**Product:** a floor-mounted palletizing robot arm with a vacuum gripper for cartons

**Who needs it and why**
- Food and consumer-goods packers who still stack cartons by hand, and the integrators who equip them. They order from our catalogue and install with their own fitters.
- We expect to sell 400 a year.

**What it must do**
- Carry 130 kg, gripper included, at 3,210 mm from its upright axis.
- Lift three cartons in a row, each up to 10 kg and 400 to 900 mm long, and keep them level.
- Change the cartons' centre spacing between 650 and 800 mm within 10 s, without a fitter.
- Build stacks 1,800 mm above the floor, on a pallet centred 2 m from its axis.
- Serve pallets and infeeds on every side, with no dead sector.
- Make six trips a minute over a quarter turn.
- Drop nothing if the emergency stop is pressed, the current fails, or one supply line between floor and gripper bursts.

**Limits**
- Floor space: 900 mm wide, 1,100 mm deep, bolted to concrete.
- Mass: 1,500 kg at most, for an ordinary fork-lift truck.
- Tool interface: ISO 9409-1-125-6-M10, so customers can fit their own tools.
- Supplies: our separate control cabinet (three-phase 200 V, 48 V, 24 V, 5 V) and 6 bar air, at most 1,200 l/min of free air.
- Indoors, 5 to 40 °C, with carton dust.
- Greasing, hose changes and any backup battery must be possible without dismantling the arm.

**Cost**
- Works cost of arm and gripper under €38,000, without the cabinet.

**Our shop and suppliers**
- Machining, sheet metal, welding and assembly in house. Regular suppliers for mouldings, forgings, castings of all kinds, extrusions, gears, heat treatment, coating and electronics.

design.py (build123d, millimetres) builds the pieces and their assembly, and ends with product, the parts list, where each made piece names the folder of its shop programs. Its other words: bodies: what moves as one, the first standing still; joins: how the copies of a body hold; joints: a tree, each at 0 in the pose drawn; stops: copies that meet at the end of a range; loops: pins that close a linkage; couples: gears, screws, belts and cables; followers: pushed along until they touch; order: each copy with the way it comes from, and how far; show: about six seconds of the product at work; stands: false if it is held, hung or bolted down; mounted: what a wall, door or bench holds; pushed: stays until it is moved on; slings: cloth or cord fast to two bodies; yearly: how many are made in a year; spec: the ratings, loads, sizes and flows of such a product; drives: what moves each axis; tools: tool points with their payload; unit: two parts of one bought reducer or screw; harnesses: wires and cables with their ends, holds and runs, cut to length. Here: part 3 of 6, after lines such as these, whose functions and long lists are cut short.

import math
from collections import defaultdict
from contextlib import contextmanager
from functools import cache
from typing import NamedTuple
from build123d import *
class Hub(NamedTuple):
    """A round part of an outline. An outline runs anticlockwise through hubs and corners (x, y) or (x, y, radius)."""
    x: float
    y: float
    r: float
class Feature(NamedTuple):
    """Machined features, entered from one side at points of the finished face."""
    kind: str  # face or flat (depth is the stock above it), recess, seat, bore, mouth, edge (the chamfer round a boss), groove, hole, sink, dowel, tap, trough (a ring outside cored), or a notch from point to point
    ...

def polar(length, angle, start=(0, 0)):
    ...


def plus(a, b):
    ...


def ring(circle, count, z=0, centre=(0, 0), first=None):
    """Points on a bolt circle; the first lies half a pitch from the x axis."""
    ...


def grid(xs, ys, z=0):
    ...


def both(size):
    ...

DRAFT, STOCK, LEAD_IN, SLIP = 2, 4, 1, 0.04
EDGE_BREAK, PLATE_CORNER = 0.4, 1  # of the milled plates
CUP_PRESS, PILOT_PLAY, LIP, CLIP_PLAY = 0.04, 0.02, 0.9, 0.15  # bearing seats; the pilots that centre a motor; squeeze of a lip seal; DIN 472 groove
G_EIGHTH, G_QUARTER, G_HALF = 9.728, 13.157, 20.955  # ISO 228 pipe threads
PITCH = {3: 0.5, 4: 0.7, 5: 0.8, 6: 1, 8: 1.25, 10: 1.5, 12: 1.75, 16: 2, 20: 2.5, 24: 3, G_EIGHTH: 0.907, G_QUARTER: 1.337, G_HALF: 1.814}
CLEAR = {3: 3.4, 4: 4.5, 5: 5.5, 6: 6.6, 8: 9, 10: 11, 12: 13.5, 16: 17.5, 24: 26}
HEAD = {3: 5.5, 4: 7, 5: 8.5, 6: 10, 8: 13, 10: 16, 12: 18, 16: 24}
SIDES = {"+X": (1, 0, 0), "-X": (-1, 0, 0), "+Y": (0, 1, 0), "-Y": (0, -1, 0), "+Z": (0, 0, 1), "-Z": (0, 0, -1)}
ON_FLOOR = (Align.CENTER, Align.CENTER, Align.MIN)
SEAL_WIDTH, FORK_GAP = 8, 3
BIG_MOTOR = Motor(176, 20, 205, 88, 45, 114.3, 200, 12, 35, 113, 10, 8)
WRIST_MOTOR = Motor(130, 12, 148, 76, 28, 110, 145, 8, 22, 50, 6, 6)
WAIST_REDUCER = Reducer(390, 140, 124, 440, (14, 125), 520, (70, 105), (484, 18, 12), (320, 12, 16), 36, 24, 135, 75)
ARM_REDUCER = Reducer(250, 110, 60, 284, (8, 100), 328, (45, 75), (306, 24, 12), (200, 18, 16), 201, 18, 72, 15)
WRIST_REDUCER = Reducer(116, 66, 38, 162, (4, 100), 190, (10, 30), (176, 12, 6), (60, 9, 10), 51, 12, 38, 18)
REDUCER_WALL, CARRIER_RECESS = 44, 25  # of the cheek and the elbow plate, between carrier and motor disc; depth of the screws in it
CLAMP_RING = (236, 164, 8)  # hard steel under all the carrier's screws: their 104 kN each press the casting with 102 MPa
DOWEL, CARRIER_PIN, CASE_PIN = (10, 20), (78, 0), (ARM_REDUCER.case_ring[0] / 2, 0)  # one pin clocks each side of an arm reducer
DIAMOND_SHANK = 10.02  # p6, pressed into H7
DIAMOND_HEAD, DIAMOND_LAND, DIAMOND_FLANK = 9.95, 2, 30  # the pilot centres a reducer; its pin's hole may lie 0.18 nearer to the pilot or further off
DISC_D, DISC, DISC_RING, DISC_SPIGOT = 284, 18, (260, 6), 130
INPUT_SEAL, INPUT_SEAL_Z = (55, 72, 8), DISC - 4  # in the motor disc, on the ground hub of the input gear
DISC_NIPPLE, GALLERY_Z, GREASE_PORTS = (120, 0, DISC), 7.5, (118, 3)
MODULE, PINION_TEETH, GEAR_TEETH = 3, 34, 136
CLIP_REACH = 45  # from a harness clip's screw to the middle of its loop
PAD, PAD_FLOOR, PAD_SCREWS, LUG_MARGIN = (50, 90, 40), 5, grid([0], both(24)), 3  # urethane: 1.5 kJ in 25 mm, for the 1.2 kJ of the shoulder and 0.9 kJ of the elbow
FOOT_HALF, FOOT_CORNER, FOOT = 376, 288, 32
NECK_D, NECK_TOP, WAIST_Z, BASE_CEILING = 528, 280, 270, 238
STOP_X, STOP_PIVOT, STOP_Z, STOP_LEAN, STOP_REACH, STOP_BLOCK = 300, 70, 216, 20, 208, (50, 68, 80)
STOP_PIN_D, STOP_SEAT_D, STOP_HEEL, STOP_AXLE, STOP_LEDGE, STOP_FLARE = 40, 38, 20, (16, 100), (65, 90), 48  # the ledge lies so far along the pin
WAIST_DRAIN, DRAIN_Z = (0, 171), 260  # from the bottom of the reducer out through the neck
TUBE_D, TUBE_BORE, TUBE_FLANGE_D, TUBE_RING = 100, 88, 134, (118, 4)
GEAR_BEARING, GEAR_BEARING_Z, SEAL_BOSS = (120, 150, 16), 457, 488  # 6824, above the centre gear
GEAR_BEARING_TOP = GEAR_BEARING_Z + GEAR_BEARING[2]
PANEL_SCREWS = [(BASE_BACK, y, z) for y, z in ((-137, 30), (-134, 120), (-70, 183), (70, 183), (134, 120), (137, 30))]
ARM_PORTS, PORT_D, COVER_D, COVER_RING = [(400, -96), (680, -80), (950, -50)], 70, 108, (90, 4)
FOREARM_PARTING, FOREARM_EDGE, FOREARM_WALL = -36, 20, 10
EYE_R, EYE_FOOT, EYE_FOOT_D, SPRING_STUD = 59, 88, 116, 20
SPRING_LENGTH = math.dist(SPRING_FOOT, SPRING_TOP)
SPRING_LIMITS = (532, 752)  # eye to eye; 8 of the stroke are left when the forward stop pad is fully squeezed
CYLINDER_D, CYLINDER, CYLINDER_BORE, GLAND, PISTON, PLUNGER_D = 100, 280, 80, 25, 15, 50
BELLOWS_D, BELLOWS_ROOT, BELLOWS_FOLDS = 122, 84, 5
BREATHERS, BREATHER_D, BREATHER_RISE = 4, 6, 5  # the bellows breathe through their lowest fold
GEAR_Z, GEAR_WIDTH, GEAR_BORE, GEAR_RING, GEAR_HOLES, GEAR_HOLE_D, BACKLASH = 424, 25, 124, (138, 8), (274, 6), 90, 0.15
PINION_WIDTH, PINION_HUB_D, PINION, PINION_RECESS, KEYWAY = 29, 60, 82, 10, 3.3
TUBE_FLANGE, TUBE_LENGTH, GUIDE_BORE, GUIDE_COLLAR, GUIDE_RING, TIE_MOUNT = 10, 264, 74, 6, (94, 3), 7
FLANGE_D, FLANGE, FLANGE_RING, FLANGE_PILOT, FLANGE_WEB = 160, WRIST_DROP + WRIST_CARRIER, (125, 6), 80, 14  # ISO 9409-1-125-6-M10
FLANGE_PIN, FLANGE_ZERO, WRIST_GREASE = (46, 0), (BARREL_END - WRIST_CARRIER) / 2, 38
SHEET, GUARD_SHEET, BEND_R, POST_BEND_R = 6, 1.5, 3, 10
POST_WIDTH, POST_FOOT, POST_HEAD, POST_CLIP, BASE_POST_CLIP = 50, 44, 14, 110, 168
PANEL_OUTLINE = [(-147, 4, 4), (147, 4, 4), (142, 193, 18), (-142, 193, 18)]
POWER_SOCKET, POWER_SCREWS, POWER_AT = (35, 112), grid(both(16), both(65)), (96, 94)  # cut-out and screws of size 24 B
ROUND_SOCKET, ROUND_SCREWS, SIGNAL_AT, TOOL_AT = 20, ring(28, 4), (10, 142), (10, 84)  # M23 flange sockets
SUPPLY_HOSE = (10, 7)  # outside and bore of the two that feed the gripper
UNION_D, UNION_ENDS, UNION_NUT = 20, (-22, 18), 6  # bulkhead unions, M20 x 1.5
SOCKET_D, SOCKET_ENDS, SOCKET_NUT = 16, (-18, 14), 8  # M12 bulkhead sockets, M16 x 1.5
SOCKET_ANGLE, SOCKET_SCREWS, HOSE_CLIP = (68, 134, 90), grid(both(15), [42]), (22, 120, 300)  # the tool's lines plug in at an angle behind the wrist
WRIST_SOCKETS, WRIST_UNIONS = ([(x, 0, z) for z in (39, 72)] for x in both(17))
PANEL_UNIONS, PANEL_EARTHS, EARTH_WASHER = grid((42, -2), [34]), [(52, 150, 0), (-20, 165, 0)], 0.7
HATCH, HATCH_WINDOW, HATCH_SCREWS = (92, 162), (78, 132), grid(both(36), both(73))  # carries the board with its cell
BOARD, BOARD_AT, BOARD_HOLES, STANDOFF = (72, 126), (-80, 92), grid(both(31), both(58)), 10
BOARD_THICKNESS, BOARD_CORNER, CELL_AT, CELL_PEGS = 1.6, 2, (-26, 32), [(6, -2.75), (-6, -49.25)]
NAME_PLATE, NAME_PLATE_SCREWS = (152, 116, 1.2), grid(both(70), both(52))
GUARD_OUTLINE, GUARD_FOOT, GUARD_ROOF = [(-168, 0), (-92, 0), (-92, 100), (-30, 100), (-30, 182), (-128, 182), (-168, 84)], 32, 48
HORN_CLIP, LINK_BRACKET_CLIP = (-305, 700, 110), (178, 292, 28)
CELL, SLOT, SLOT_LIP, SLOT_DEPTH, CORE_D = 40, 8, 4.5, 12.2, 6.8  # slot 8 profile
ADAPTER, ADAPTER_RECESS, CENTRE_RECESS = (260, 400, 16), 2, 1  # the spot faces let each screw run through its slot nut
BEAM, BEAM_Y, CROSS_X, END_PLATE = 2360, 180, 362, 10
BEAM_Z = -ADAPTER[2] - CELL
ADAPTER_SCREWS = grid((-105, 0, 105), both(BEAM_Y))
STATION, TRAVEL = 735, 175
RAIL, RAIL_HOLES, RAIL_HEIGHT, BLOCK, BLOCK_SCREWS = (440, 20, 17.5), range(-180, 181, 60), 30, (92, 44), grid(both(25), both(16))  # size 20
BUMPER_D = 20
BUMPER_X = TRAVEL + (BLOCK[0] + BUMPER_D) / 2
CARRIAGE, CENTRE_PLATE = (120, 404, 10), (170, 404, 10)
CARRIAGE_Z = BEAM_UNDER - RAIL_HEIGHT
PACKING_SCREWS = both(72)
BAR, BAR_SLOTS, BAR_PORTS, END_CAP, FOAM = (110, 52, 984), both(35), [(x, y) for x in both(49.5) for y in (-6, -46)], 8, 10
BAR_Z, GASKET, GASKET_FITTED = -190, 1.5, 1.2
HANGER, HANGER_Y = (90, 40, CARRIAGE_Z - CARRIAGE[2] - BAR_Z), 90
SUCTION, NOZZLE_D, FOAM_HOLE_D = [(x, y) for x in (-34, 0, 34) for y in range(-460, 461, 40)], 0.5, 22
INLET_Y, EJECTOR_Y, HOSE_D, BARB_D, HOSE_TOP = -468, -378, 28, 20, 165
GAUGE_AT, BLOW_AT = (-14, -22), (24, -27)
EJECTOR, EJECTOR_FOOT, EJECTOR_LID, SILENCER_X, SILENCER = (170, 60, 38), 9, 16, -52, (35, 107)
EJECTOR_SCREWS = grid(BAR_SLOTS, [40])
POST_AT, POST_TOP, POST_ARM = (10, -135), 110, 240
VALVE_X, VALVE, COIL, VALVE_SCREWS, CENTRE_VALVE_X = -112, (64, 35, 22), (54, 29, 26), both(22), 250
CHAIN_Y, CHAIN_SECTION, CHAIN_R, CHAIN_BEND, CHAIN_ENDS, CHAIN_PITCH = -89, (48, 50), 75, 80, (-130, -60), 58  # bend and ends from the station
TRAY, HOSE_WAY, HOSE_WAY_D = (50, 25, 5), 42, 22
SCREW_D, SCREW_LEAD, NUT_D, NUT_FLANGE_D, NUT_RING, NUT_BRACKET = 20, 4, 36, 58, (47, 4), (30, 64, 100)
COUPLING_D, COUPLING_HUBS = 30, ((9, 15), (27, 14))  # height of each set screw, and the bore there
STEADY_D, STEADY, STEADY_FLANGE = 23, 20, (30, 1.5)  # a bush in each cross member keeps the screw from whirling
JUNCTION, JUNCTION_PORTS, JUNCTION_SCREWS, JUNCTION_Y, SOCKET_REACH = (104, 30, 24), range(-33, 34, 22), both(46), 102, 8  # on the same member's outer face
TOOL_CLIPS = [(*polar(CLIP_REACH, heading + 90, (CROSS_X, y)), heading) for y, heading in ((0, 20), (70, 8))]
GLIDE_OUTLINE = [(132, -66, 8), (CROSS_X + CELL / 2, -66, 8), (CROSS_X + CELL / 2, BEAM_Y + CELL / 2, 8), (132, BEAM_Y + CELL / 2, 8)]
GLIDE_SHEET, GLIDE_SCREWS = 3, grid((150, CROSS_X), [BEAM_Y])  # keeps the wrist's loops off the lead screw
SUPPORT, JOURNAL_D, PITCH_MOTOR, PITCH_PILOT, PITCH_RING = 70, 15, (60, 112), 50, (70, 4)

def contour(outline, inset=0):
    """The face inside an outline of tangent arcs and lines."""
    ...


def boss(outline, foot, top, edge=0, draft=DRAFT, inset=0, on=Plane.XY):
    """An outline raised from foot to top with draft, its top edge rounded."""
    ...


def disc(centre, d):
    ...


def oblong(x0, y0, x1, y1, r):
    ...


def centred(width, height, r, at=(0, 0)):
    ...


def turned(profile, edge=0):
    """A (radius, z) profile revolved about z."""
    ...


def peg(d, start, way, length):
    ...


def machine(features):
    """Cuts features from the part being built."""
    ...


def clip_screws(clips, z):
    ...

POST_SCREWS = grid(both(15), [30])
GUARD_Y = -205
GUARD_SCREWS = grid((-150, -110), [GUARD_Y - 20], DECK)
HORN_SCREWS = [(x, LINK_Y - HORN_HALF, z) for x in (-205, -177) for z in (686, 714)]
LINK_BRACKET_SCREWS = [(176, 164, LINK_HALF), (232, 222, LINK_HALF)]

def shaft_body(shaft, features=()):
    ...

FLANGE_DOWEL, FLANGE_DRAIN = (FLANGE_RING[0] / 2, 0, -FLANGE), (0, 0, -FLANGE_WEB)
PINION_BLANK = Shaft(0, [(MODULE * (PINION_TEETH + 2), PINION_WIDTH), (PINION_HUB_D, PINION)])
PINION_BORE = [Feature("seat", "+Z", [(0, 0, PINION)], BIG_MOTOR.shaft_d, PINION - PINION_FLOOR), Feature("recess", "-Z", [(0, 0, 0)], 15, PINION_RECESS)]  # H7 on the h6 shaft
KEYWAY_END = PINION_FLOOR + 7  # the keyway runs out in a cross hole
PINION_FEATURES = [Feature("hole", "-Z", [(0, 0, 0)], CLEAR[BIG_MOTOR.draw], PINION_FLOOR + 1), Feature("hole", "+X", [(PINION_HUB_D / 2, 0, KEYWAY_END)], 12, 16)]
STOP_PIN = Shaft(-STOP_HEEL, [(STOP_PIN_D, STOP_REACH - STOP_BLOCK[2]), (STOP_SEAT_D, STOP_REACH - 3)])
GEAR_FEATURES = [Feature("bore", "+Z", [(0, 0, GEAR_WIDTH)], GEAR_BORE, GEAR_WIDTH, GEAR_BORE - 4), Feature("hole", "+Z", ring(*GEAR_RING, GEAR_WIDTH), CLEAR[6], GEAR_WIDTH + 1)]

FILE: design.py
def involute_gear(teeth, over=0):
    """The face of a 20 degree spur gear with a tooth on +x. The radius that the hob leaves in the roots is left off"""
    pitch, angle = MODULE * teeth / 2, math.radians(20)
    base, root, tip = pitch * math.cos(angle), pitch - 1.25 * MODULE, pitch + MODULE + over

    def half_tooth(r):
        roll = math.acos(min(base / r, 1))
        return math.degrees((math.pi * MODULE / 2 - BACKLASH) / (2 * pitch) + math.tan(angle) - angle - math.tan(roll) + roll)

    edges = []
    for k in range(teeth):
        middle = 360 * k / teeth
        rise, fall = ([polar(r, middle + side * half_tooth(r)) for r in (root, pitch, tip)] for side in both(1))
        edges += [Edge.make_three_point_arc(*rise), Edge.make_line(rise[2], fall[2]), Edge.make_three_point_arc(*fall[::-1]), Edge.make_line(fall[0], polar(root, middle + 360 / teeth - half_tooth(root)))]
    return Face(Wire(edges))


def keyway(motor, z0, z1, play=0):
    return Pos(0, play / 2 - motor.key / 2, z0) * Solid.make_box(motor.shaft_d / 2 + KEYWAY - 5 * play, motor.key - play, z1 - z0)


def make_waist_pinion():
    with BuildPart() as pinion:
        add(shaft_body(PINION_BLANK, PINION_BORE + PINION_FEATURES))
        extrude(involute_gear(PINION_TEETH, 0.2), PINION, mode=Mode.INTERSECT)
        add(keyway(BIG_MOTOR, KEYWAY_END, PINION), mode=Mode.SUBTRACT)
    return pinion.part


def make_centre_gear():
    with BuildPart() as gear:
        extrude(involute_gear(GEAR_TEETH), GEAR_WIDTH)
        with Locations(*ring(*GEAR_HOLES)):
            Cylinder(GEAR_HOLE_D / 2, GEAR_WIDTH, align=ON_FLOOR, mode=Mode.SUBTRACT)
        machine(GEAR_FEATURES)
    return gear.part


# ================================================================ sheet pieces
class Blank(NamedTuple):
    """A flat piece: its outline, cut holes as (points, diameter), cut windows, and holes that are drilled and tapped."""
    thickness: float
    outline: list
    holes: list = []
    windows: list = []
    taps: list = []


def sheet_taps(blank):
    return [Feature("tap", "+Z", [(*p[:2], blank.thickness) for p in points], d, blank.thickness + 3 * PITCH[d]) for points, d in blank.taps]


def flat_piece(blank):
    with BuildPart() as piece:
        with BuildSketch():
            add(contour(blank.outline))
            for points, d in blank.holes:
                with Locations(*[p[:2] for p in points]):
                    Circle(d / 2, mode=Mode.SUBTRACT)
            for window in blank.windows:
                add(contour(window), mode=Mode.SUBTRACT)
        extrude(amount=blank.thickness)
        machine(sheet_taps(blank))
    return piece.part


def socket_screws(pattern, *places):
    return [(*plus(at, p), 0) for at in places for p in pattern]


HORN_BRACKET_HOLES = [(x, z) for x, _, z in HORN_SCREWS[:2]]
HORN_CLIP_SCREW, LINK_CLIP_SCREW = clip_screws([HORN_CLIP, LINK_BRACKET_CLIP], 0)
PANEL = Blank(SHEET, PANEL_OUTLINE, [([(y, z) for _, y, z in PANEL_SCREWS], CLEAR[6]), (PANEL_UNIONS, UNION_D + 0.5), ([SIGNAL_AT, TOOL_AT], ROUND_SOCKET + 0.5)],
              [centred(*POWER_SOCKET, 2, POWER_AT), centred(*HATCH_WINDOW, 3, BOARD_AT)],
              [(socket_screws(POWER_SCREWS, POWER_AT), 4), (socket_screws(ROUND_SCREWS, SIGNAL_AT, TOOL_AT), 3), (socket_screws(HATCH_SCREWS, BOARD_AT), 4), (PANEL_EARTHS, 6)])
CELL_HATCH = Blank(SHEET, centred(*HATCH, 6), [(HATCH_SCREWS, CLEAR[4])], taps=[(BOARD_HOLES, 3)])
COVER = Blank(GUARD_SHEET, disc((0, 0), COVER_D), [(ring(*COVER_RING), CLEAR[6])])
HORN_BRACKET = Blank(SHEET, [*(Hub(*p, 11) for p in HORN_BRACKET_HOLES), Hub(*HORN_CLIP_SCREW[:2], 14)], [(HORN_BRACKET_HOLES, CLEAR[6])], taps=[([HORN_CLIP_SCREW], 6)])
LINK_BRACKET = Blank(SHEET, [Hub(110, 140, 6), *(Hub(*p[:2], 11) for p in LINK_BRACKET_SCREWS), Hub(*LINK_CLIP_SCREW[:2], 18)], [(LINK_BRACKET_SCREWS, CLEAR[6]), ([(190, 212)], 22)], taps=[([LINK_CLIP_SCREW], 6)])
RATING_PLATE = Blank(NAME_PLATE[2], centred(*NAME_PLATE[:2], 4), [(NAME_PLATE_SCREWS, CLEAR[3])])
CLAMP_BLANK = Blank(CLAMP_RING[2], disc((0, 0), CLAMP_RING[0]), [(ring(*ARM_REDUCER.carrier_ring[:2]), CLEAR[16]), ([(0, 0)], CLAMP_RING[1])])
GLIDE_PLATE = Blank(GLIDE_SHEET, GLIDE_OUTLINE, [(GLIDE_SCREWS + clip_screws(TOOL_CLIPS, 0), CLEAR[6])])
FOAM_PAD = Blank(FOAM, centred(BAR[0], BAR[2] + 2 * END_CAP, 3), [(SUCTION, FOAM_HOLE_D)])


def make_connector_panel():
    return flat_piece(PANEL)


def make_cell_hatch():
    return flat_piece(CELL_HATCH)


def make_arm_cover():
    return flat_piece(COVER)


def make_horn_bracket():
    return flat_piece(HORN_BRACKET)


def make_link_bracket():
    return flat_piece(LINK_BRACKET)


def make_rating_plate():
    return flat_piece(RATING_PLATE)


def make_clamp_ring():
    return flat_piece(CLAMP_BLANK)


def make_glide_plate():
    return flat_piece(GLIDE_PLATE)


def make_foam_pad():
    return flat_piece(FOAM_PAD)


class Angle(NamedTuple):
    """A strip bent once: its foot lies along y and its leg along z."""
    width: float
    foot: float
    height: float
    screws: list
    thread: Feature  # for a clip
    leg_holes: list = []


HARNESS_POST, LONG_POST = (Angle(POST_WIDTH, POST_FOOT, reach + POST_HEAD, POST_SCREWS, Feature("tap", "-Y", [(0, 0, reach)], 6, SHEET + 3)) for reach in (POST_CLIP, BASE_POST_CLIP))
SOCKET_BRACKET = Angle(*SOCKET_ANGLE, SOCKET_SCREWS, Feature("tap", "+Z", clip_screws([HOSE_CLIP], SHEET), 6, SHEET + 3), [(WRIST_SOCKETS, SOCKET_D + 0.5), (WRIST_UNIONS, UNION_D + 0.5)])


def angle_piece(angle):
    with BuildPart() as piece:
        with BuildSketch(Plane.YZ) as section:
            Polygon((0, 0), (angle.foot, 0), (angle.foot, SHEET), (SHEET, SHEET), (SHEET, angle.height), (0, angle.height), align=None)
            for corner, radius in (((0, 0), POST_BEND_R + SHEET), ((SHEET, SHEET), POST_BEND_R)):
                fillet(section.vertices().sort_by_distance(corner)[0], radius)
        extrude(amount=angle.width / 2, both=True)
        machine([Feature("hole", "-Z", angle.screws, CLEAR[6], SHEET), angle.thread, *(Feature("hole", "-Y", points, d, SHEET) for points, d in angle.leg_holes)])
    return piece.part


def make_harness_post():
    return angle_piece(HARNESS_POST)


def make_base_post():
    return angle_piece(LONG_POST)


def make_socket_bracket():
    return angle_piece(SOCKET_BRACKET)


def make_cable_guard():
    t, height = GUARD_SHEET, GUARD_OUTLINE[4][1]
    with BuildPart() as guard:
        with BuildSketch(Plane.YZ) as section:
            Polygon((-GUARD_FOOT, 0), (t, 0), (t, height - t), (GUARD_ROOF, height - t), (GUARD_ROOF, height), (0, height), (0, t), (-GUARD_FOOT, t), align=None)
            for corner, radius in (((t, 0), BEND_R + t), ((0, t), BEND_R), ((0, height), BEND_R + t), ((t, height - t), BEND_R)):
                fillet(section.vertices().sort_by_distance(corner)[0], radius)
        extrude(amount=GUARD_OUTLINE[0][0])
        with BuildSketch(Plane.XZ):
            Polygon(*GUARD_OUTLINE[:6], (GUARD_OUTLINE[5][0], height - 12), GUARD_OUTLINE[6], align=None)
        extrude(amount=GUARD_ROOF + 1, both=True, mode=Mode.INTERSECT)
        machine([Feature("hole", "-Z", [(x, y - GUARD_Y, 0) for x, y, _ in GUARD_SCREWS], CLEAR[6], t)])
    return guard.part


def make_encoder_board():
    return flat_piece(Blank(BOARD_THICKNESS, centred(*BOARD, BOARD_CORNER), [(BOARD_HOLES, 3.2), ([plus(CELL_AT, p) for p in CELL_PEGS], 2.64)]))


# ================================================================ gripper: profiles and plates
def t_slot(centre, face, heading):
    """The outline of a slot in a face that lies so far from a centre and looks along heading."""
    half = [(SLOT / 2, 0), (SLOT / 2, SLOT_LIP), (10, SLOT_LIP), (10, 7.5), (5.3, SLOT_DEPTH)]
    return [polar(across, heading + 90, polar(face - depth, heading, centre)) for across, depth in [(-a, b) for a, b in half] + half[::-1]]


def screw_port(centre, d):
    return [p[:2] for p in ring(d, 16, centre=centre)]


def profile_section(cells):
    """Outline and voids of a 40 x 40 or 40 x 80 slot profile."""
    half, ys = CELL / 2, [CELL * (k - (cells - 1) / 2) for k in range(cells)]
    side = [(half, ys[0] - half), *(p for y in ys for p in t_slot((0, y), half, 0)), (half, ys[-1] + half), *t_slot((0, ys[-1]), half, 90)]
    voids = [screw_port((0, y), CORE_D) for y in ys] + [screw_port((x, y), 5) for x in both(half - 5) for y in both(ys[-1] + half - 5)]
    middle = [(17, -7), (17, 7), (10.5, 7), (4.5, 13), (-4.5, 13), (-10.5, 7)]
    return side + [(-x, -y) for x, y in side], voids + [middle + [(-x, -y) for x, y in middle]] * (cells - 1)


def bar_section():
    """Outline and voids of the foam bar: one vacuum chamber under two slots."""
    half, height = BAR[0] / 2, BAR[1]
    chamber = [(44, 3 - height), (44, 11 - height), (half - 3, 11 - height), (half - 3, -15), (22, -15), (22, -7)]
    outline = [(-half, -height), (half, -height), (half, 0), *(p for x in BAR_SLOTS[::-1] for p in t_slot((x, 0), 0, 90)), (-half, 0)]
    return outline, [chamber + [(-x, y) for x, y in chamber[::-1]], *(screw_port(p, 3.3) for p in BAR_PORTS)]


def tray_section():
    wide, high, wall = TRAY
    return [(0, 0), (wide, 0), (wide, wall), (wall, wall), (wall, high), (0, high)], []


def extrusion(section, length, features):
    outline, voids = section
    with BuildPart() as piece:
        with BuildSketch():
            Polygon(*outline, align=None)
            for void in voids:
                Polygon(*void, align=None, mode=Mode.SUBTRACT)
        extrude(amount=length / 2, both=True)
        machine(features)
    return piece.part


def end_taps(points, length, d, depth, sides=("-Z", "+Z")):
    return [Feature("tap", side, [(*p, SIDES[side][2] * length / 2) for p in points], d, depth) for side in sides]


def block(size, features):
    """A block with its top face on z = 0."""
    with BuildPart() as piece:
        Box(*size, align=(Align.CENTER, Align.CENTER, Align.MAX))
        machine(features)
    return piece.part


def milled_plate(size, features):
    """A plate with its top face on z = 0 and its edges broken."""
    with BuildPart() as piece:
        with BuildSketch():
            RectangleRounded(*size[:2], PLATE_CORNER)
        extrude(amount=-size[2])
        chamfer(piece.edges().filter_by(Plane.XY), EDGE_BREAK)
        machine(features)
    return piece.part


def through(points, d, thickness):
    return Feature("hole", "+Z", [(*p[:2], 0) for p in points], d, thickness + 1)


CORES = [(0, y) for y in both(CELL / 2)]
CROSS_LENGTH, POST_LENGTH = 2 * BEAM_Y - CELL, POST_TOP - CARRIAGE_Z
TRAY_SPAN = (BEAM + END_PLATE) / 2 - CROSS_X
TRAY_LENGTH = TRAY_SPAN + 20
BEAM_FEATURES = [*end_taps(CORES, BEAM, 8, 24), Feature("hole", "+X", [(CELL / 2, y, z) for _, y in CORES for z in both(CROSS_X)], CLEAR[8], CELL + 1)]
CROSS_FEATURES = [*end_taps(CORES, CROSS_LENGTH, 8, 24), Feature("dowel", "+X", [(CELL / 2, 0, 0)], STEADY_D, CELL + 1)]
POST_PORTS = grid(both(CELL / 2 - 5), both(CELL / 2 - 5))
POST_FOOT_SCREWS = {side: [(side * POST_AT[0] + x, POST_AT[1] + y, 0) for x, y, _ in POST_PORTS] for side in both(1)}
UPRIGHT_FEATURES = [*end_taps([p[:2] for p in POST_PORTS], POST_LENGTH, 6, 14, ["-Z"]), Feature("hole", "+X", [(CELL / 2, 0, (POST_LENGTH - CELL) / 2)], CLEAR[8], CELL + 1)]
POST_ARM_FEATURES = end_taps([(0, 0)], POST_ARM, 8, 24, ["+Z"])
BAR_FEATURES = [*end_taps(BAR_PORTS, BAR[2], 4, 14), Feature("tap", "+Y", [(0, 0, -INLET_Y)], G_HALF, 12), Feature("hole", "-Y", [(x, -BAR[1], z) for x, z in SUCTION], NOZZLE_D, 4)]
TRAY_ANCHOR = STATION + CHAIN_ENDS[1] - 12 - CROSS_X - TRAY_SPAN / 2
TRAY_FEATURES = [Feature("hole", "-Y", [(TRAY[0] / 2, 0, z) for z in (*both(TRAY_SPAN / 2), *both(TRAY_ANCHOR))], CLEAR[5], TRAY[2] + 1)]
ADAPTER_FEATURES = [through(ADAPTER_SCREWS, CLEAR[8], ADAPTER[2]), through(ring(*FLANGE_RING), CLEAR[10], ADAPTER[2]), Feature("bore", "+Z", [(0, 0, 0)], FLANGE_PILOT, ADAPTER[2]),
                    Feature("dowel", "+Z", [(*FLANGE_DOWEL[:2], 0)], 10, ADAPTER[2] + 1), Feature("recess", "+Z", ADAPTER_SCREWS, 15, ADAPTER_RECESS)]
HANGER_SCREWS = grid(BAR_SLOTS, both(HANGER_Y))
BRACKET_SCREWS = grid([0], both(20))
CARRIAGE_FEATURES = [through([(x, y + rail) for x, y, _ in BLOCK_SCREWS for rail in both(BEAM_Y)], CLEAR[5], CARRIAGE[2]), through(HANGER_SCREWS, CLEAR[6], CARRIAGE[2]),
                     through(BRACKET_SCREWS, CLEAR[8], CARRIAGE[2]), through(POST_FOOT_SCREWS[-1] + POST_FOOT_SCREWS[1], CLEAR[6], CARRIAGE[2]),
                     through(grid(both(HOSE_WAY), [POST_AT[1]]), HOSE_WAY_D, CARRIAGE[2])]

CENTRE_FEATURES = [through(HANGER_SCREWS, CLEAR[6], CENTRE_PLATE[2]), through(grid(PACKING_SCREWS, both(BEAM_Y)), CLEAR[8], CENTRE_PLATE[2]),
                   Feature("recess", "+Z", grid(PACKING_SCREWS, both(BEAM_Y)), 15, CENTRE_RECESS)]
END_SIZE = (2 * BEAM_Y + CELL, 2 * CELL, END_PLATE)
END_FEATURES = [through(grid(both(BEAM_Y), both(CELL / 2)), CLEAR[8], END_PLATE), through(ring(*PITCH_RING), CLEAR[5], END_PLATE), Feature("bore", "+Z", [(0, 0, 0)], PITCH_PILOT, END_PLATE),
                Feature("tap", "-Y", grid(both(CHAIN_Y), [-CELL], -END_PLATE / 2), 5, 14)]
PACKING = (CENTRE_PLATE[0], CELL, RAIL_HEIGHT)
PACKING_FEATURES = [through(grid(PACKING_SCREWS, [0]), CLEAR[8], RAIL_HEIGHT)]
HANGER_FEATURES = [through(grid(BAR_SLOTS, [0]), CLEAR[6], HANGER[2])]
BRACKET_SIZE = (NUT_BRACKET[1], NUT_BRACKET[2], NUT_BRACKET[0])
BRACKET_BORE = (0, BEAM_Z - CARRIAGE_Z - NUT_BRACKET[2] / 2)
BRACKET_FEATURES = [Feature("bore", "+Z", [(*BRACKET_BORE, 0)], NUT_D, NUT_BRACKET[0]), Feature("tap", "+Z", ring(*NUT_RING, 0, BRACKET_BORE), 6, 14),
                    Feature("tap", "-Y", [(y, -NUT_BRACKET[2] / 2, -NUT_BRACKET[0] / 2) for _, y, _ in BRACKET_SCREWS], 8, 24)]
CAP_SIZE = (*BAR[:2], END_CAP)
CAP_CENTRE = (0, BAR[1] / 2)
BLIND_CAP_FEATURES = [through([plus(p, CAP_CENTRE) for p in BAR_PORTS], CLEAR[4], END_CAP)]
GAUGE_CAP_FEATURES = [*BLIND_CAP_FEATURES, Feature("tap", "+Z", [(*plus(p, CAP_CENTRE), 0) for p in (GAUGE_AT, BLOW_AT)], G_EIGHTH, END_CAP + 2)]
CAP_GASKET = Blank(GASKET, centred(*BAR[:2], 1), [(BLIND_CAP_FEATURES[0].points, CLEAR[4])], [[(*plus(p, CAP_CENTRE), 1) for p in bar_section()[1][0]]])


def make_beam():
    return extrusion(profile_section(2), BEAM, BEAM_FEATURES)


def make_cross_member():
    return extrusion(profile_section(2), CROSS_LENGTH, CROSS_FEATURES)


def make_post():
    return extrusion(profile_section(1), POST_LENGTH, UPRIGHT_FEATURES)


def make_post_arm():
    return extrusion(profile_section(1), POST_ARM, POST_ARM_FEATURES)


def make_foam_bar():
    return extrusion(bar_section(), BAR[2], BAR_FEATURES)


def make_chain_tray():
    return extrusion(tray_section(), TRAY_LENGTH, TRAY_FEATURES)


def make_adapter_plate():
    return milled_plate(ADAPTER, ADAPTER_FEATURES)


def make_carriage_plate():
    return milled_plate(CARRIAGE, CARRIAGE_FEATURES)


def make_centre_plate():
    return milled_plate(CENTRE_PLATE, CENTRE_FEATURES)


def make_end_plate():
    return milled_plate(END_SIZE, END_FEATURES)


def make_packing_block():
    return block(PACKING, PACKING_FEATURES)


def make_hanger():
    return block(HANGER, HANGER_FEATURES)


def make_nut_bracket():
    return block(BRACKET_SIZE, BRACKET_FEATURES)


def make_blind_cap():
    return block(CAP_SIZE, BLIND_CAP_FEATURES)


def make_cap_gasket():
    return flat_piece(CAP_GASKET)


def make_gauge_cap():
    return block(CAP_SIZE, GAUGE_CAP_FEATURES)


# ================================================================ bought parts
def sleeve(outside, inside, z0, z1):
    return turned([(inside / 2, z0), (outside / 2, z0), (outside / 2, z1), (inside / 2, z1)])


def hexagon(across, z0, z1):
    with BuildPart() as prism:
        with BuildSketch(Plane.XY.offset(z0)):
            RegularPolygon(across / 2, 6, major_radius=False)
        extrude(amount=z1 - z0)
    return prism.part


def drill(points, d, z0, z1):
    """Plain holes along z in the part being built."""
    add([peg(d, (*p[:2], z0), (0, 0, 1), z1 - z0) for p in points], mode=Mode.SUBTRACT)


def make_screw(d, length):
    """ISO 4762."""
    r, head = d / 2, HEAD[d] / 2
    with BuildPart() as screw:
        add(turned([(0, -length), (r - 0.5, -length), (r, 0.5 - length), (r, 0), (head, 0), (head, 0.9 * d), (0.9 * head, d), (0, d)]))
        add(hexagon(0.8 * d, 0.45 * d, d), mode=Mode.SUBTRACT)
    return screw.part


def make_set_screw(d, length):
    return sleeve(d, 0, -length, 0) - hexagon(d / 2, -d / 2, 0)


def make_washer(size):
    return sleeve(*size[:2], 0, size[2])


def make_bulkhead_nut(d, height):
    return hexagon(24, 0, height) - sleeve(d, 0, 0, height)


def make_anchor_bolt():
    return hexagon(36, 0, 15) + sleeve(24, 0, -FOOT, 0)  # drawn down to the floor


def make_earth_lock_washer():
    return sleeve(11, 6.4, 0, EARTH_WASHER)  # pressed flat


def make_dowel(d, length):
    return sleeve(d, 0, 0, length)


def make_diamond_pin():
    """The round shank is pressed in up to z = 0. The head is relieved along x, toward the pilot and away from it, and bears on two lands."""
    shank, head, half, flank = DIAMOND_SHANK / 2, DIAMOND_HEAD / 2, DOWEL[1] / 2, math.tan(math.radians(DIAMOND_FLANK))
    waist = DIAMOND_LAND / 2 + flank * math.sqrt(head**2 - (DIAMOND_LAND / 2) ** 2)
    with BuildPart() as pin:
        add(turned([(0, -half), (shank, -half), (shank, 0), (head, 0), (head, half - LEAD_IN), (head - LEAD_IN, half), (0, half)]))
        with BuildSketch():
            Circle(DOWEL[0])
            Polygon((waist, 0), (0, waist / flank), (-waist, 0), (0, -waist / flank), align=None, mode=Mode.SUBTRACT)
        extrude(amount=half, mode=Mode.SUBTRACT)
    return pin.part


def make_stop_axle():
    """ISO 8735, at the upper limit of m6, with the thread for its puller at z = 0."""
    return make_dowel(STOP_AXLE[0] + 0.02, STOP_AXLE[1]) - sleeve(8, 0, 0, 18)


def make_drain_plug():
    """DIN 906 R1/4; it comes out while grease is pumped in."""
    return sleeve(G_QUARTER, 0, -10, 0) - hexagon(7, -5, 0)


def make_gallery_plug():
    """DIN 906 R1/8."""
    return sleeve(G_EIGHTH, 0, -8, 0) - hexagon(5, -4, 0)


def make_gear_bearing(ring_side):
    """The inner ring with the balls (-1), or the outer ring (1)."""
    bore, outside, width = GEAR_BEARING
    race, shoulder = outside - 7, 4
    if ring_side > 0:
        return sleeve(outside, outside - 10, 0, width) - sleeve(race + SLIP, bore, shoulder - SLIP, width - shoulder + SLIP)
    return sleeve(bore + 10, bore, 0, width) + sleeve(race, bore, shoulder, width - shoulder)


def make_grease_nipple():
    return turned([(0, -5), (3, -5), (3, 4), (2, 6), (3.2, 8.5), (2, 11), (0, 11)]) + hexagon(7, 0, 3)


def make_standoff():
    return hexagon(5.5, 0, STANDOFF) + sleeve(3, 0, -SHEET, 0) - sleeve(3, 0, STANDOFF - 7, STANDOFF)


def raceway(size):
    """Radii of the cup's raceway at its back and at its front."""
    return 0.41 * size.outside, 0.41 * size.outside + 0.28 * size.cup


def make_bearing_cup(size):
    back, front = raceway(size)
    return turned([(back, 0), (size.outside / 2, 0), (size.outside / 2, size.cup), (front, size.cup)])


def make_bearing_cone(size):
    """The inner ring, with the rollers drawn as the cone that they sweep."""
    (back, front), bore, rib = raceway(size), size.bore / 2, size.land / 2 + 1.5
    return turned([(bore, size.width - size.cone), (rib - 4, size.width - size.cone), (back + 0.8, 3), (front - 0.04, size.cup), (rib, size.width - 3), (rib, size.width), (bore, size.width)])


def make_circlip(size):
    """DIN 472, sprung into its groove."""
    r, width = size.groove / 2, size.outside / 12
    lugs = grid([r - 0.7 * width], both(1.3 * width))
    with BuildPart() as clip:
        with BuildSketch():
            Circle(r)
            with Locations((0.2 * width, 0)):
                Circle(r - 0.8 * width, mode=Mode.SUBTRACT)
            with Locations(*lugs):
                Circle(0.5 * width)
                Circle(0.2 * width, mode=Mode.SUBTRACT)
            Rectangle(r, 1.8 * width, align=(Align.MIN, Align.CENTER), mode=Mode.SUBTRACT)
        extrude(amount=size.clip / 2, both=True)
    return clip.part


def make_lip_seal(shaft, outside, width):
    """DIN 3760 form A; the air side lies on z = 0."""
    r, room = shaft / 2, (outside - shaft) / 2
    return turned([(r + a * room, b * width) for a, b in ((0.1, 0), (1, 0), (1, 1), (0.75, 1), (0.75, 0.3), (0.3, 0.3), (0.3, 0.95), (-LIP / room, 0.72))])


def make_eye_seal(size):
    return make_lip_seal(size.land, size.outside, SEAL_WIDTH)


def make_stop_pad():
    with BuildPart() as pad:
        extrude(contour(centred(*PAD[:2], 4)), PAD[2])
        drill(PAD_SCREWS, CLEAR[6], 0, PAD_FLOOR)
        drill(PAD_SCREWS, 11, PAD_FLOOR, PAD[2])
    return pad.part


def make_waist_buffer():
    foot = STOP_REACH - STOP_BLOCK[2]
    with BuildPart() as buffer:
        extrude(Pos(0, 0, foot) * contour(centred(*STOP_BLOCK[:2], 8)), STOP_BLOCK[2])
        drill([(0, 0)], STOP_SEAT_D - 0.2, foot, STOP_PIN.outside[1][1])
    return buffer.part


def make_edge_trim(port):
    """A rubber channel round a cast opening; z = 0 is the middle of the wall."""
    half, grip = math.dist(port[0][:2], port[1][:2]) / 2, FOREARM_WALL / 2
    hole = [Hub(x, 0, port[0].r - 0.5) for x in both(half)]
    with BuildPart() as trim:
        extrude(contour(hole, -4) - contour(hole, 5), grip + 3, both=True)
        fillet(trim.edges().filter_by(Plane.XY), 2.5)
        extrude(contour(hole, -8) - contour(hole), grip, both=True, mode=Mode.SUBTRACT)
    return trim.part


def make_clip(bundle):
    """A rubber-lined clip; its tab lies on z = 0 and its loop hangs past the edge."""
    r = bundle / 2
    with BuildPart() as clip:
        with BuildSketch(Plane.YZ):
            with Locations((-9, 0)):
                Rectangle(CLIP_REACH + 9, 2, align=Align.MIN)
            with Locations((CLIP_REACH, -r)):
                Circle(r + 2.01)
                Circle(r, mode=Mode.SUBTRACT)
        extrude(amount=10, both=True)
        drill([(0, 0)], CLEAR[6], 0, 2)
    return clip.part


def make_tie_mount():
    """The bundle runs along x, and its tie passes under the saddle."""
    with BuildPart() as mount:
        extrude(contour(centred(25, 25, 3)), 2)
        Box(14, 9, TIE_MOUNT, align=ON_FLOOR)
        with Locations((0, 0, 2)):
            Box(8, 9, 3, align=ON_FLOOR, mode=Mode.SUBTRACT)
    return mount.part


def make_power_socket():
    width, length = POWER_SOCKET
    with BuildPart() as socket:
        Box(width + 8, length + 28, 4, align=ON_FLOOR)
        extrude(contour(centred(width + 8, length + 7, 5)), 28)
        extrude(contour(centred(width - 1, length - 1, 2)), -SHEET - 12)
        for end in both(1):  # locking levers
            with Locations(*grid(both(width / 2 + 7), [end * (length / 2 - 2)], 16)):
                Box(8, 52, 12, align=ON_FLOOR)
            add(peg(8, (-width / 2 - 7, end * (length / 2 + 19), 22), (1, 0, 0), width + 14))
        extrude(Pos(0, 0, 10) * contour(centred(width, length - 1, 3)), 18, mode=Mode.SUBTRACT)
        add([peg(2.5, p, (0, 0, 1), 14) for p in grid((-10, 0, 10), range(-45, 46, 10), 10)])
        drill(POWER_SCREWS, CLEAR[4], 0, 4)
    return socket.part


def make_round_socket(pins):
    with BuildPart() as socket:
        extrude(contour(centred(26, 26, 3)), 4)
        add([sleeve(22, 0, 0, 22), sleeve(ROUND_SOCKET, 0, -SHEET - 12, 0)])
        drill([(0, 0)], 18, 8, 22)
        add([peg(1, p, (0, 0, 1), 8) for p in ring(13, pins, 8)])
        drill(ROUND_SCREWS, CLEAR[3], 0, 4)
    return socket.part


def make_air_union():
    return sleeve(UNION_D, 0, *UNION_ENDS) + hexagon(24, 0, 6) - sleeve(SUPPLY_HOSE[1], 0, *UNION_ENDS)


def make_bulkhead_socket(pins):
    back, front = SOCKET_ENDS
    with BuildPart() as socket:
        add([sleeve(SOCKET_D, 0, back, 0), hexagon(19, 0, 4), sleeve(15, 0, 0, front)])
        drill(ring(7, pins), 1, front - 8, front)
    return socket.part


# ---------------------------------------------------------------- servomotors
def motor_sockets(motor):
    """Mouth, way out and diameter of the power socket and of the encoder socket."""
    if motor is WRIST_MOTOR:
        return [((0, motor.square / 2 + 12, z), (0, 1, 0), d) for z, d in ((68, 21), (116, 15))]
    return [((-82, motor.square / 2 + 20, 142), (-1, 0, 0), 28), ((-motor.cap_d / 2 - 8, 0, motor.length + 22), (-1, 0, 0), 15)]


def motor_room(motor):
    """Diameter of the room inside the housing, and where it ends."""
    return 0.84 * motor.square, motor.length - 16


def make_motor_housing(motor):
    room, end = motor_room(motor)
    with BuildPart() as housing:
        with BuildSketch():
            Rectangle(motor.square, motor.square)
            Circle((motor.circle + HEAD[motor.screw] + 3) / 2, mode=Mode.INTERSECT)
        extrude(amount=motor.flange)
        for start, stop, across in ((motor.flange, 0.58 * motor.length, motor.square - 10), (0.58 * motor.length, motor.length, motor.square)):
            with BuildSketch(Plane.XY.offset(start)) as section:
                Rectangle(across, across)
                Rectangle(*[motor.circle - HEAD[motor.screw] - 2] * 2, rotation=45, mode=Mode.INTERSECT)
                fillet(section.vertices(), 10)
            extrude(amount=stop - start)
        add(sleeve(motor.pilot - PILOT_PLAY, 0, -3, 0))
        if motor is BIG_MOTOR:
            with Locations((0, motor.square / 2 + 16, 142)):
                Box(140, 48, 56)  # terminal box
            add([peg(12, p, (0, 0, 1), 6) for p in ring(150, 8, motor.length)])  # heads of the tie screws
        for mouth, way, d in motor_sockets(motor)[:1 if motor is BIG_MOTOR else 2]:
            add(peg(d, mouth, -Vector(way), 20))
        drill(ring(motor.circle, 4), CLEAR[motor.screw], 0, motor.flange)
        for d, start, stop in ((room, 20, end), (2 * motor.shaft_d, 6, end + 14), (motor.shaft_d + 1, -3, motor.length)):
            drill([(0, 0)], d, start, stop)
    return housing.part


def make_motor_winding(motor):
    return sleeve(motor_room(motor)[0], 0.52 * motor.square, 24, 0.62 * motor.length)


def make_motor_bearing(motor):
    return sleeve(2 * motor.shaft_d, motor.shaft_d + SLIP, 0, 14)


def make_motor_brake(motor):
    room, end = motor_room(motor)
    return sleeve(room, 1.4 * motor.shaft_d, 0.66 * motor.length, end) - sleeve(0.7 * motor.square, 0, 0.7 * motor.length - 0.3, 0.73 * motor.length + 0.3)


def make_motor_encoder(motor):
    with BuildPart() as encoder:
        outline = [Hub(0, 0, motor.cap_d / 2), Hub(0, 0.5 * motor.cap_d, 14)]
        add(boss(outline, motor.length, motor.length + motor.cap, 5))
        if motor is BIG_MOTOR:
            mouth, way, d = motor_sockets(motor)[1]
            add(peg(d, mouth, -Vector(way), 12))
        drill([(0, 0)], motor.cap_d - 14, motor.length, motor.length + 16)
    return encoder.part


def make_motor_rotor(motor):
    with BuildPart() as rotor:
        add(sleeve(motor.shaft_d, 0, -motor.shaft, motor.length + 8))
        add(sleeve(0.5 * motor.square, 0, 30, 0.58 * motor.length))  # magnets
        add(sleeve(0.68 * motor.square, 0, 0.7 * motor.length, 0.73 * motor.length))  # brake disc
        add(sleeve(motor.cap_d - 20, 0, motor.length + 8, motor.length + 10))  # code disc
        add(keyway(motor, -0.93 * motor.shaft, -0.5 * motor.shaft, SLIP))  # key
        drill([(0, 0)], motor.draw, -motor.shaft, 20 - motor.shaft)
    return rotor.part


# ---------------------------------------------------------------- cycloidal reducers; teeth and lobes are left off
ARM_GEAR_TIP, WRIST_GEAR_TIP = 127, 40
CENTRE_BEARING = (150, 96, 112)  # diameter and ends of the bearing on the waist's input gear


def reducer_stack(reducer):
    """Bore of the case, and the heights at which the two main bearings start."""
    return reducer.carrier_d + 2 * SEAL_WIDTH, reducer.case[0] + SEAL_WIDTH + 1, min(reducer.case[1], reducer.length - 4) - reducer.bearing


def crank_d(reducer):
    return round(reducer.cranks / 3)


def make_reducer_case(reducer):
    bore, first, second = reducer_stack(reducer)
    pins = bore - reducer.bearing
    with BuildPart() as case:
        add(sleeve(reducer.case_d - SLIP, bore, *reducer.case))
        add(sleeve(reducer.flange_d, bore, *reducer.flange))
        add(sleeve(bore, pins, first + reducer.bearing, second))
        add([peg(0.3 * reducer.bearing, p, (0, 0, 1), second - first - reducer.bearing - 2) for p in ring(pins, 40, first + reducer.bearing + 1)])
        drill(ring(*reducer.case_ring[:2]), CLEAR[reducer.case_ring[2]], *reducer.flange)
        if reducer is ARM_REDUCER:
            top, r = reducer.length + 14, bore / 2
            add(turned([(r - 2, reducer.case[1]), (r + 1.5, reducer.case[1]), (r + 1.5, top + 3), (reducer.sun + 1.5, top + 3), (reducer.sun + 1.5, top), (r - 2, top)]))  # gear cover
            drill(ring(r, 3, first=0), 24, top, top + 3)  # grease ports
            drill([CASE_PIN], DOWEL[0] + PILOT_PLAY, reducer.flange[1] - DOWEL[1] / 2 - 1, reducer.flange[1])
        if reducer is WRIST_REDUCER:
            top = reducer.case[1]
            add(sleeve(bore, WRIST_MOTOR.pilot, top - 18, top))  # motor flange
            drill(ring(WRIST_MOTOR.circle, 4), WRIST_MOTOR.screw, top - 16, top)
            add(peg(5, (0, 0, WRIST_GREASE), (0, 1, 0), reducer.case_d), mode=Mode.SUBTRACT)  # grease port
    return case.part


def make_reducer_carrier(reducer):
    bore, first, second = reducer_stack(reducer)
    race, neck = bore / 2 - reducer.bearing, reducer.cranks - crank_d(reducer) / 2 - 8
    with BuildPart() as carrier:
        add(turned([(reducer.bore / 2, 0), ((reducer.carrier_d - SLIP) / 2, 0), ((reducer.carrier_d - SLIP) / 2, first - 0.1), (race, first - 0.1), (race, first + reducer.bearing), (neck, first + reducer.bearing),
                    (neck, second), (race, second), (race, second + reducer.bearing + 0.1), (race + 4, second + reducer.bearing + 0.1), (race + 4, reducer.length), (reducer.bore / 2, reducer.length)]))
        drill(ring(*reducer.carrier_ring[:2]), reducer.carrier_ring[2], 0, reducer.carrier_ring[2] + 10)
        drill(ring(2 * reducer.cranks, 3), crank_d(reducer), second, reducer.length)
        if reducer is WAIST_REDUCER:
            drill([(0, 0)], CENTRE_BEARING[0] + 0.1, CENTRE_BEARING[1] - 0.05, CENTRE_BEARING[2] + 0.05)
            drill([WAIST_DRAIN], 8, 0, first + reducer.bearing)
        if reducer is ARM_REDUCER:
            drill(ring(*GREASE_PORTS, first=0), 10, 0, first + reducer.bearing)
            drill([CARRIER_PIN], DOWEL[0] + PILOT_PLAY, 0, DOWEL[1] / 2 + 1)
        if reducer is WRIST_REDUCER:
            drill([FLANGE_PIN], DOWEL[0] + PILOT_PLAY, 0, DOWEL[1] / 2 + 1)
    return carrier.part


def make_reducer_bearing(reducer):
    bore = reducer_stack(reducer)[0]
    return sleeve(bore, bore - 2 * reducer.bearing + 0.1, 0, reducer.bearing)


def make_reducer_seal(reducer):
    return make_lip_seal(reducer.carrier_d, reducer_stack(reducer)[0], SEAL_WIDTH)


def disc_width(reducer):
    _, first, second = reducer_stack(reducer)
    return (second - first - reducer.bearing) / 2 - 1


def make_reducer_disc(reducer):
    with BuildPart() as wheel:
        Cylinder(reducer_stack(reducer)[0] / 2 - 0.65 * reducer.bearing - 0.3, disc_width(reducer), align=ON_FLOOR)
        drill([(0, 0)], 2 * reducer.cranks - crank_d(reducer) - 12, 0, disc_width(reducer))
        drill(ring(2 * reducer.cranks, 3), crank_d(reducer), 0, disc_width(reducer))
    return wheel.part


def make_reducer_crank(reducer):
    """A crankshaft with its planet gear."""
    first = reducer_stack(reducer)[1]
    return sleeve(crank_d(reducer), 0, first + reducer.bearing, reducer.length + 1) + sleeve(2 * (reducer.cranks - reducer.sun) - 1, 0, reducer.length + 1, reducer.length + 12)


def make_input_gear(reducer):
    with BuildPart() as gear:
        if reducer is WAIST_REDUCER:
            top, shoulder = GEAR_Z - WAIST_Z, GEAR_BEARING_Z - WAIST_Z
            for d, start, stop in ((reducer.bore - 3, 90, top), CENTRE_BEARING, (2 * reducer.sun, reducer.length + 1, top), (GEAR_BORE - SLIP, top, shoulder),
                                   (GEAR_BEARING[0], shoulder, GEAR_BEARING_TOP - WAIST_Z)):
                add(sleeve(d, TUBE_D + 4, start, stop))
            drill(ring(*GEAR_RING), 6, top - 12, top)
        elif reducer is ARM_REDUCER:
            start, end, hub = -REDUCER_WALL - INPUT_SEAL_Z, BIG_MOTOR.shaft - REDUCER_WALL - DISC, INPUT_SEAL[0] / 2
            add(turned([(0, start), (hub, start), (hub, end + 4), (hub - 2, end + 10), (reducer.sun, end + 10), (reducer.sun, ARM_GEAR_TIP), (0, ARM_GEAR_TIP)]))  # the taper opens the seal's lip
            drill([(0, 0)], CLEAR[BIG_MOTOR.draw], end, ARM_GEAR_TIP)
            add([sleeve(BIG_MOTOR.shaft_d, 0, start, end), keyway(BIG_MOTOR, start, end)], mode=Mode.SUBTRACT)
        else:
            end, top = reducer.case[1] - WRIST_MOTOR.shaft, reducer.case[1] - 6
            add([sleeve(reducer.bore - 3, CLEAR[WRIST_MOTOR.draw], WRIST_GEAR_TIP, reducer.length), sleeve(2 * reducer.sun, 0, reducer.length, top)])
            add([sleeve(WRIST_MOTOR.shaft_d, 0, end, top), keyway(WRIST_MOTOR, end, top)], mode=Mode.SUBTRACT)
    return gear.part


# ---------------------------------------------------------------- gas springs: z runs from the lower eye's centre to the upper one's
CYLINDER_TOP = SPRING_LENGTH - EYE_FOOT
CYLINDER_MOUTH = CYLINDER_TOP - CYLINDER
PISTON_Z = SPRING_LIMITS[1] - EYE_FOOT - CYLINDER + GLAND


def make_gas_cylinder():
    with BuildPart() as cylinder:
        add([sleeve(CYLINDER_D, 0, CYLINDER_MOUTH, CYLINDER_TOP), sleeve(SPRING_STUD, 0, CYLINDER_TOP, CYLINDER_TOP + 20)])
        add(peg(16, (0, 0, CYLINDER_TOP - 12), (0, 1, 0), CYLINDER_D / 2 + 12))  # charging valve
        drill([(0, 0)], PLUNGER_D + 0.1, CYLINDER_MOUTH, CYLINDER_MOUTH + GLAND)
        drill([(0, 0)], CYLINDER_BORE, CYLINDER_MOUTH + GLAND, CYLINDER_MOUTH + GLAND + PISTON + SPRING_LIMITS[1] - SPRING_LIMITS[0])
    return cylinder.part


def make_gas_plunger():
    return sleeve(SPRING_STUD, 0, EYE_FOOT - 20, EYE_FOOT) + sleeve(PLUNGER_D, 0, EYE_FOOT, PISTON_Z) + sleeve(CYLINDER_BORE - 0.1, 0, PISTON_Z, PISTON_Z + PISTON)


def make_bellows():
    start, cuff, neck = EYE_FOOT + 4, CYLINDER_D / 2, 0.97 * PLUNGER_D / 2
    step = (CYLINDER_MOUTH - 14 - start) / (2 * BELLOWS_FOLDS)
    folds = [((BELLOWS_ROOT if k % 2 else BELLOWS_D) / 2, start + k * step) for k in range(2 * BELLOWS_FOLDS + 1)]
    outside = [(neck, EYE_FOOT), (BELLOWS_D / 2, EYE_FOOT), *folds, (cuff + 3, CYLINDER_MOUTH - 2), (cuff + 3, CYLINDER_MOUTH + 12)]
    with BuildPart() as bellows:
        add(turned(outside + [(r - 3, z) for r, z in outside[:1:-1]] + [(neck + 4, start), (neck + 4, start + 10), (neck, start + 10)]))
        add([peg(BREATHER_D, (x, y, z), (x, y, 0), (BELLOWS_D - BELLOWS_ROOT) / 2) for x, y, z in ring(BELLOWS_ROOT, BREATHERS, start + BREATHER_RISE)], mode=Mode.SUBTRACT)
    return bellows.part


def make_bellows_band():
    return sleeve(CYLINDER_D + 6.6, CYLINDER_D + 5, CYLINDER_MOUTH + 1, CYLINDER_MOUTH + 10)


# ---------------------------------------------------------------- bought parts of the gripper
def slot_bar(length, holes, d):
    """A nut for slot 8; z = 0 is the profile's face."""
    half = [(6.75, 0), (6.75, -4), (4.35, -6.4)]
    with BuildPart() as nut:
        with BuildSketch(Plane.YZ):
            with Locations((0, -SLOT_LIP)):
                Polygon(*[(-y, z) for y, z in half], *half[::-1], (3.9, 0), (3.9, 1.2), (-3.9, 1.2), (-3.9, 0), align=None)
        extrude(amount=length / 2, both=True)
        drill(grid(holes, [0]), d, -SLOT_DEPTH, 0)
    return nut.part


STRIP_HOLES = [*RAIL_HOLES, *both(BUMPER_X)]


def make_slot_nut(d):
    return slot_bar(20, [0], d)


def make_nut_strip():
    return slot_bar(2 * BUMPER_X + 20, STRIP_HOLES, 5)


def rail_section(play):
    half, height = RAIL[1] / 2 + play, RAIL[2] + play
    side = [(half, 0), (half, 6), (half - 2.5, 8.5), (half - 2.5, 10.5), (half, 13), (half, height)]
    return Plane.YZ * Face(Wire.make_polygon(side + [(-y, z) for y, z in side[::-1]]))


def make_rail():
    with BuildPart() as rail:
        extrude(rail_section(0), RAIL[0] / 2, both=True)
        drill(grid(RAIL_HOLES, [0]), 6, 0, RAIL[2])
        drill(grid(RAIL_HOLES, [0]), 9.5, 9, RAIL[2])
    return rail.part


def make_rail_block():
    with BuildPart() as runner:
        with Locations((0, 0, 4.6)):
            Box(*BLOCK, RAIL_HEIGHT - 4.6, align=ON_FLOOR)
        extrude(rail_section(0.05), BLOCK[0], both=True, mode=Mode.SUBTRACT)
        drill(BLOCK_SCREWS, 5, RAIL_HEIGHT - 8, RAIL_HEIGHT)
    return runner.part


def make_rail_bumper():
    return sleeve(BUMPER_D, CLEAR[5], 0, 26) - sleeve(9.5, 0, 19, 26)


SCREW_END = BEAM / 2 - SUPPORT
COUPLING_Z = SCREW_END + 30


def make_lead_screw():
    """Its 4 degree lead angle locks the stations when the servo is off. The threads are drawn plain."""
    return sleeve(SCREW_D, 0, 20 - BEAM / 2, SCREW_END) + sleeve(JOURNAL_D, 0, 2 - BEAM / 2, SCREW_END + 46)


def make_steady_bush():
    return sleeve(STEADY_D, SCREW_D + 0.1, -STEADY, 0) + sleeve(STEADY_FLANGE[0], SCREW_D + 0.1, 0, STEADY_FLANGE[1])


def make_lead_nut():
    with BuildPart() as nut:
        add([sleeve(NUT_D - SLIP, SCREW_D + 0.1, -41, 0), sleeve(NUT_FLANGE_D, SCREW_D + 0.1, 0, 10)])
        drill(ring(*NUT_RING), CLEAR[6], 0, 10)
    return nut.part


def make_screw_support(length):
    """A bearing block on the inside of an end plate; the long one has room for the coupling."""
    with BuildPart() as support:
        extrude(contour(centred(PITCH_MOTOR[0], PITCH_MOTOR[0], 4)), -length)
        add(sleeve(PITCH_PILOT - SLIP, 0, 0, 4))
        drill([(0, 0)], JOURNAL_D + SLIP, -length, 0)
        drill([(0, 0)], 36, min(26 - length, 0), 4)
        drill(ring(*PITCH_RING), 5, -14, 0)
        if length == SUPPORT:
            add([peg(8, (0, 0, COUPLING_Z + z - BEAM / 2), (0, 1, 0), length) for z, _ in COUPLING_HUBS], mode=Mode.SUBTRACT)  # for the key
    return support.part


def make_coupling():
    with BuildPart() as coupling:
        for z, bore in COUPLING_HUBS:
            add(sleeve(COUPLING_D, bore, z - 9, z + 9))
            add(peg(5, (0, 0, z), (0, 1, 0), COUPLING_D), mode=Mode.SUBTRACT)
    return coupling.part


def make_pitch_motor():
    square, length = PITCH_MOTOR
    with BuildPart() as motor:
        extrude(contour(centred(square, square, 4)), length)
        add([sleeve(PITCH_PILOT - SLIP, 0, -3, 0), peg(15, (0, 0, 30), (1, 0, 0), square / 2 + SOCKET_REACH)])
        drill(ring(*PITCH_RING), CLEAR[5], 0, 8)
        with Locations(*ring(PITCH_RING[0] + 8, 4, 8)):
            Box(17, 17, length, align=ON_FLOOR, mode=Mode.SUBTRACT)
        drill([(0, 0)], 14.1, -3, 20)
        drill([(0, 0)], 31, 10, 61)
    return motor.part


def make_pitch_rotor():
    return sleeve(14, 0, -30, 10.2) + sleeve(30, 0, 10.2, 60.8)


EJECTOR_TOP = EJECTOR_FOOT + EJECTOR[2] + EJECTOR_LID
EJECTOR_AIR, SWITCH_SOCKET = (58, 16, EJECTOR_TOP + 14), (-66, 56, EJECTOR_TOP - 14)
EJECTOR_TIES = grid(both(EJECTOR[0] / 2 - 9), both(EJECTOR[1] / 2 - 4))  # tie screws, which lie in open flutes


def make_ejector():
    with BuildPart() as ejector:
        extrude(contour(oblong(-44, -24, 44, 48, 4)), EJECTOR_FOOT)
        extrude(Pos(0, 0, EJECTOR_FOOT) * contour(centred(*EJECTOR[:2], 4)), EJECTOR[2])
        with Locations((SWITCH_SOCKET[0], EJECTOR[1] / 2, SWITCH_SOCKET[2])):
            Box(28, SWITCH_SOCKET[1] - EJECTOR[1] / 2, 28, align=(Align.CENTER, Align.MIN, Align.CENTER))  # vacuum switch
        drill(EJECTOR_SCREWS, CLEAR[6], 0, EJECTOR_FOOT)
        drill(EJECTOR_TIES, 10, EJECTOR_FOOT + 6, EJECTOR_FOOT + EJECTOR[2])
        add([peg(4, (x, y, EJECTOR_FOOT), (0, 0, 1), EJECTOR[2]) for x, y, _ in EJECTOR_TIES])
        with Locations((SILENCER_X / 2, 0, EJECTOR_TOP - EJECTOR_LID)):
            Box(-SILENCER_X + 20, 20, 40, mode=Mode.SUBTRACT)  # nozzle chamber
    return ejector.part


def make_ejector_lid():
    x, y, z = EJECTOR_AIR
    with BuildPart() as lid:
        extrude(Pos(0, 0, EJECTOR_TOP) * contour(centred(*EJECTOR[:2], 4)), -EJECTOR_LID)
        add([hexagon(27, EJECTOR_TOP, EJECTOR_TOP + 8), sleeve(BARB_D, 0, EJECTOR_TOP, EJECTOR_TOP + 36)])
        add([peg(15, (x, 0, EJECTOR_TOP), (0, 0, 1), 22), peg(13, (x, 0, z), (0, 1, 0), y)])  # push-in elbow
        add([peg(7, (a, b, EJECTOR_TOP), (0, 0, 1), 4) for a, b, _ in EJECTOR_TIES])
        drill([(0, 0), (SILENCER_X, 0)], 15, EJECTOR_TOP - EJECTOR_LID, EJECTOR_TOP + 36)
    return lid.part


def make_silencer():
    d, length = SILENCER
    return turned([(7.5, 0), (d / 2, 0), (d / 2, length - 2), (d / 2 - 2, length), (7.5, length)])


def make_inlet():
    """The barbs of the hose nipple are drawn plain."""
    return turned([(7.5, -7), (G_HALF / 2, -7), (G_HALF / 2, 0), (23, 0), (23, 30), (14, 34), (14, 46), (BARB_D / 2, 46), (BARB_D / 2, 74), (7.5, 74)])


def make_suction_hose():
    span = EJECTOR_Y - INLET_Y
    with BuildPart() as hose:
        with BuildLine(Plane.YZ):
            Line((0, 46), (0, HOSE_TOP))
            ThreePointArc((0, HOSE_TOP), (span / 2, HOSE_TOP + span / 2), (span, HOSE_TOP))
            Line((span, HOSE_TOP), (span, EJECTOR_TOP + 8))
        with BuildSketch(Plane.XY.offset(46)):
            Circle(HOSE_D / 2)
            Circle(0.97 * BARB_D / 2, mode=Mode.SUBTRACT)
        sweep()
    return hose.part


def make_gauge():
    return turned([(0, -7), (G_EIGHTH / 2, -7), (G_EIGHTH / 2, 0), (7, 0), (7, 8), (20, 8), (20, 30), (17, 30), (17, 28), (0, 28)])


BLOW_MOUTH = (18, 0, 14)


def make_elbow():
    return sleeve(G_EIGHTH, 0, -7, 0) + sleeve(13, 0, 0, 21) + peg(11, BLOW_MOUTH, (-1, 0, 0), BLOW_MOUTH[0]) - sleeve(4, 0, -7, 16) - peg(3.5, BLOW_MOUTH, (-1, 0, 0), BLOW_MOUTH[0])


VALVE_SUPPLY, VALVE_OUTLETS = (0, VALVE[1] / 2 + 16, VALVE[2] / 2), [(x, -VALVE[1] / 2 - 12, -6) for x in both(11)]
COIL_SOCKET = (VALVE[0] / 2 + COIL[0] - 14, COIL[1] / 2 + 6, COIL[2] / 2)


def make_valve():
    with BuildPart() as valve:
        Box(*VALVE, align=ON_FLOOR)
        add(peg(15, VALVE_SUPPLY, (0, -1, 0), 17))
        for x, y, z in VALVE_OUTLETS:
            add([peg(15, (x, y - 8, VALVE[2] / 2), (0, 1, 0), 22), peg(13, (x, y, z), (0, 0, 1), VALVE[2] / 2 - z)])  # push-in elbows
        drill(grid(VALVE_SCREWS, [0]), CLEAR[4], 0, VALVE[2])
        drill(grid(VALVE_SCREWS, [0]), 8, VALVE[2] - 3, VALVE[2])
    return valve.part


def make_valve_coil():
    with BuildPart() as coil:
        extrude(contour(oblong(VALVE[0] / 2, -COIL[1] / 2, VALVE[0] / 2 + COIL[0], COIL[1] / 2, 3)), COIL[2])
        add(peg(11, COIL_SOCKET, (0, -1, 0), 8))
    return coil.part


def supply_block(size, holes):
    with BuildPart() as unit:
        extrude(contour(centred(*size[:2], 3)), size[2])
        drill(grid(holes, [0]), CLEAR[4], 0, size[2])
        drill(grid(holes, [0]), 8, size[2] - 5, size[2])
    return unit.part
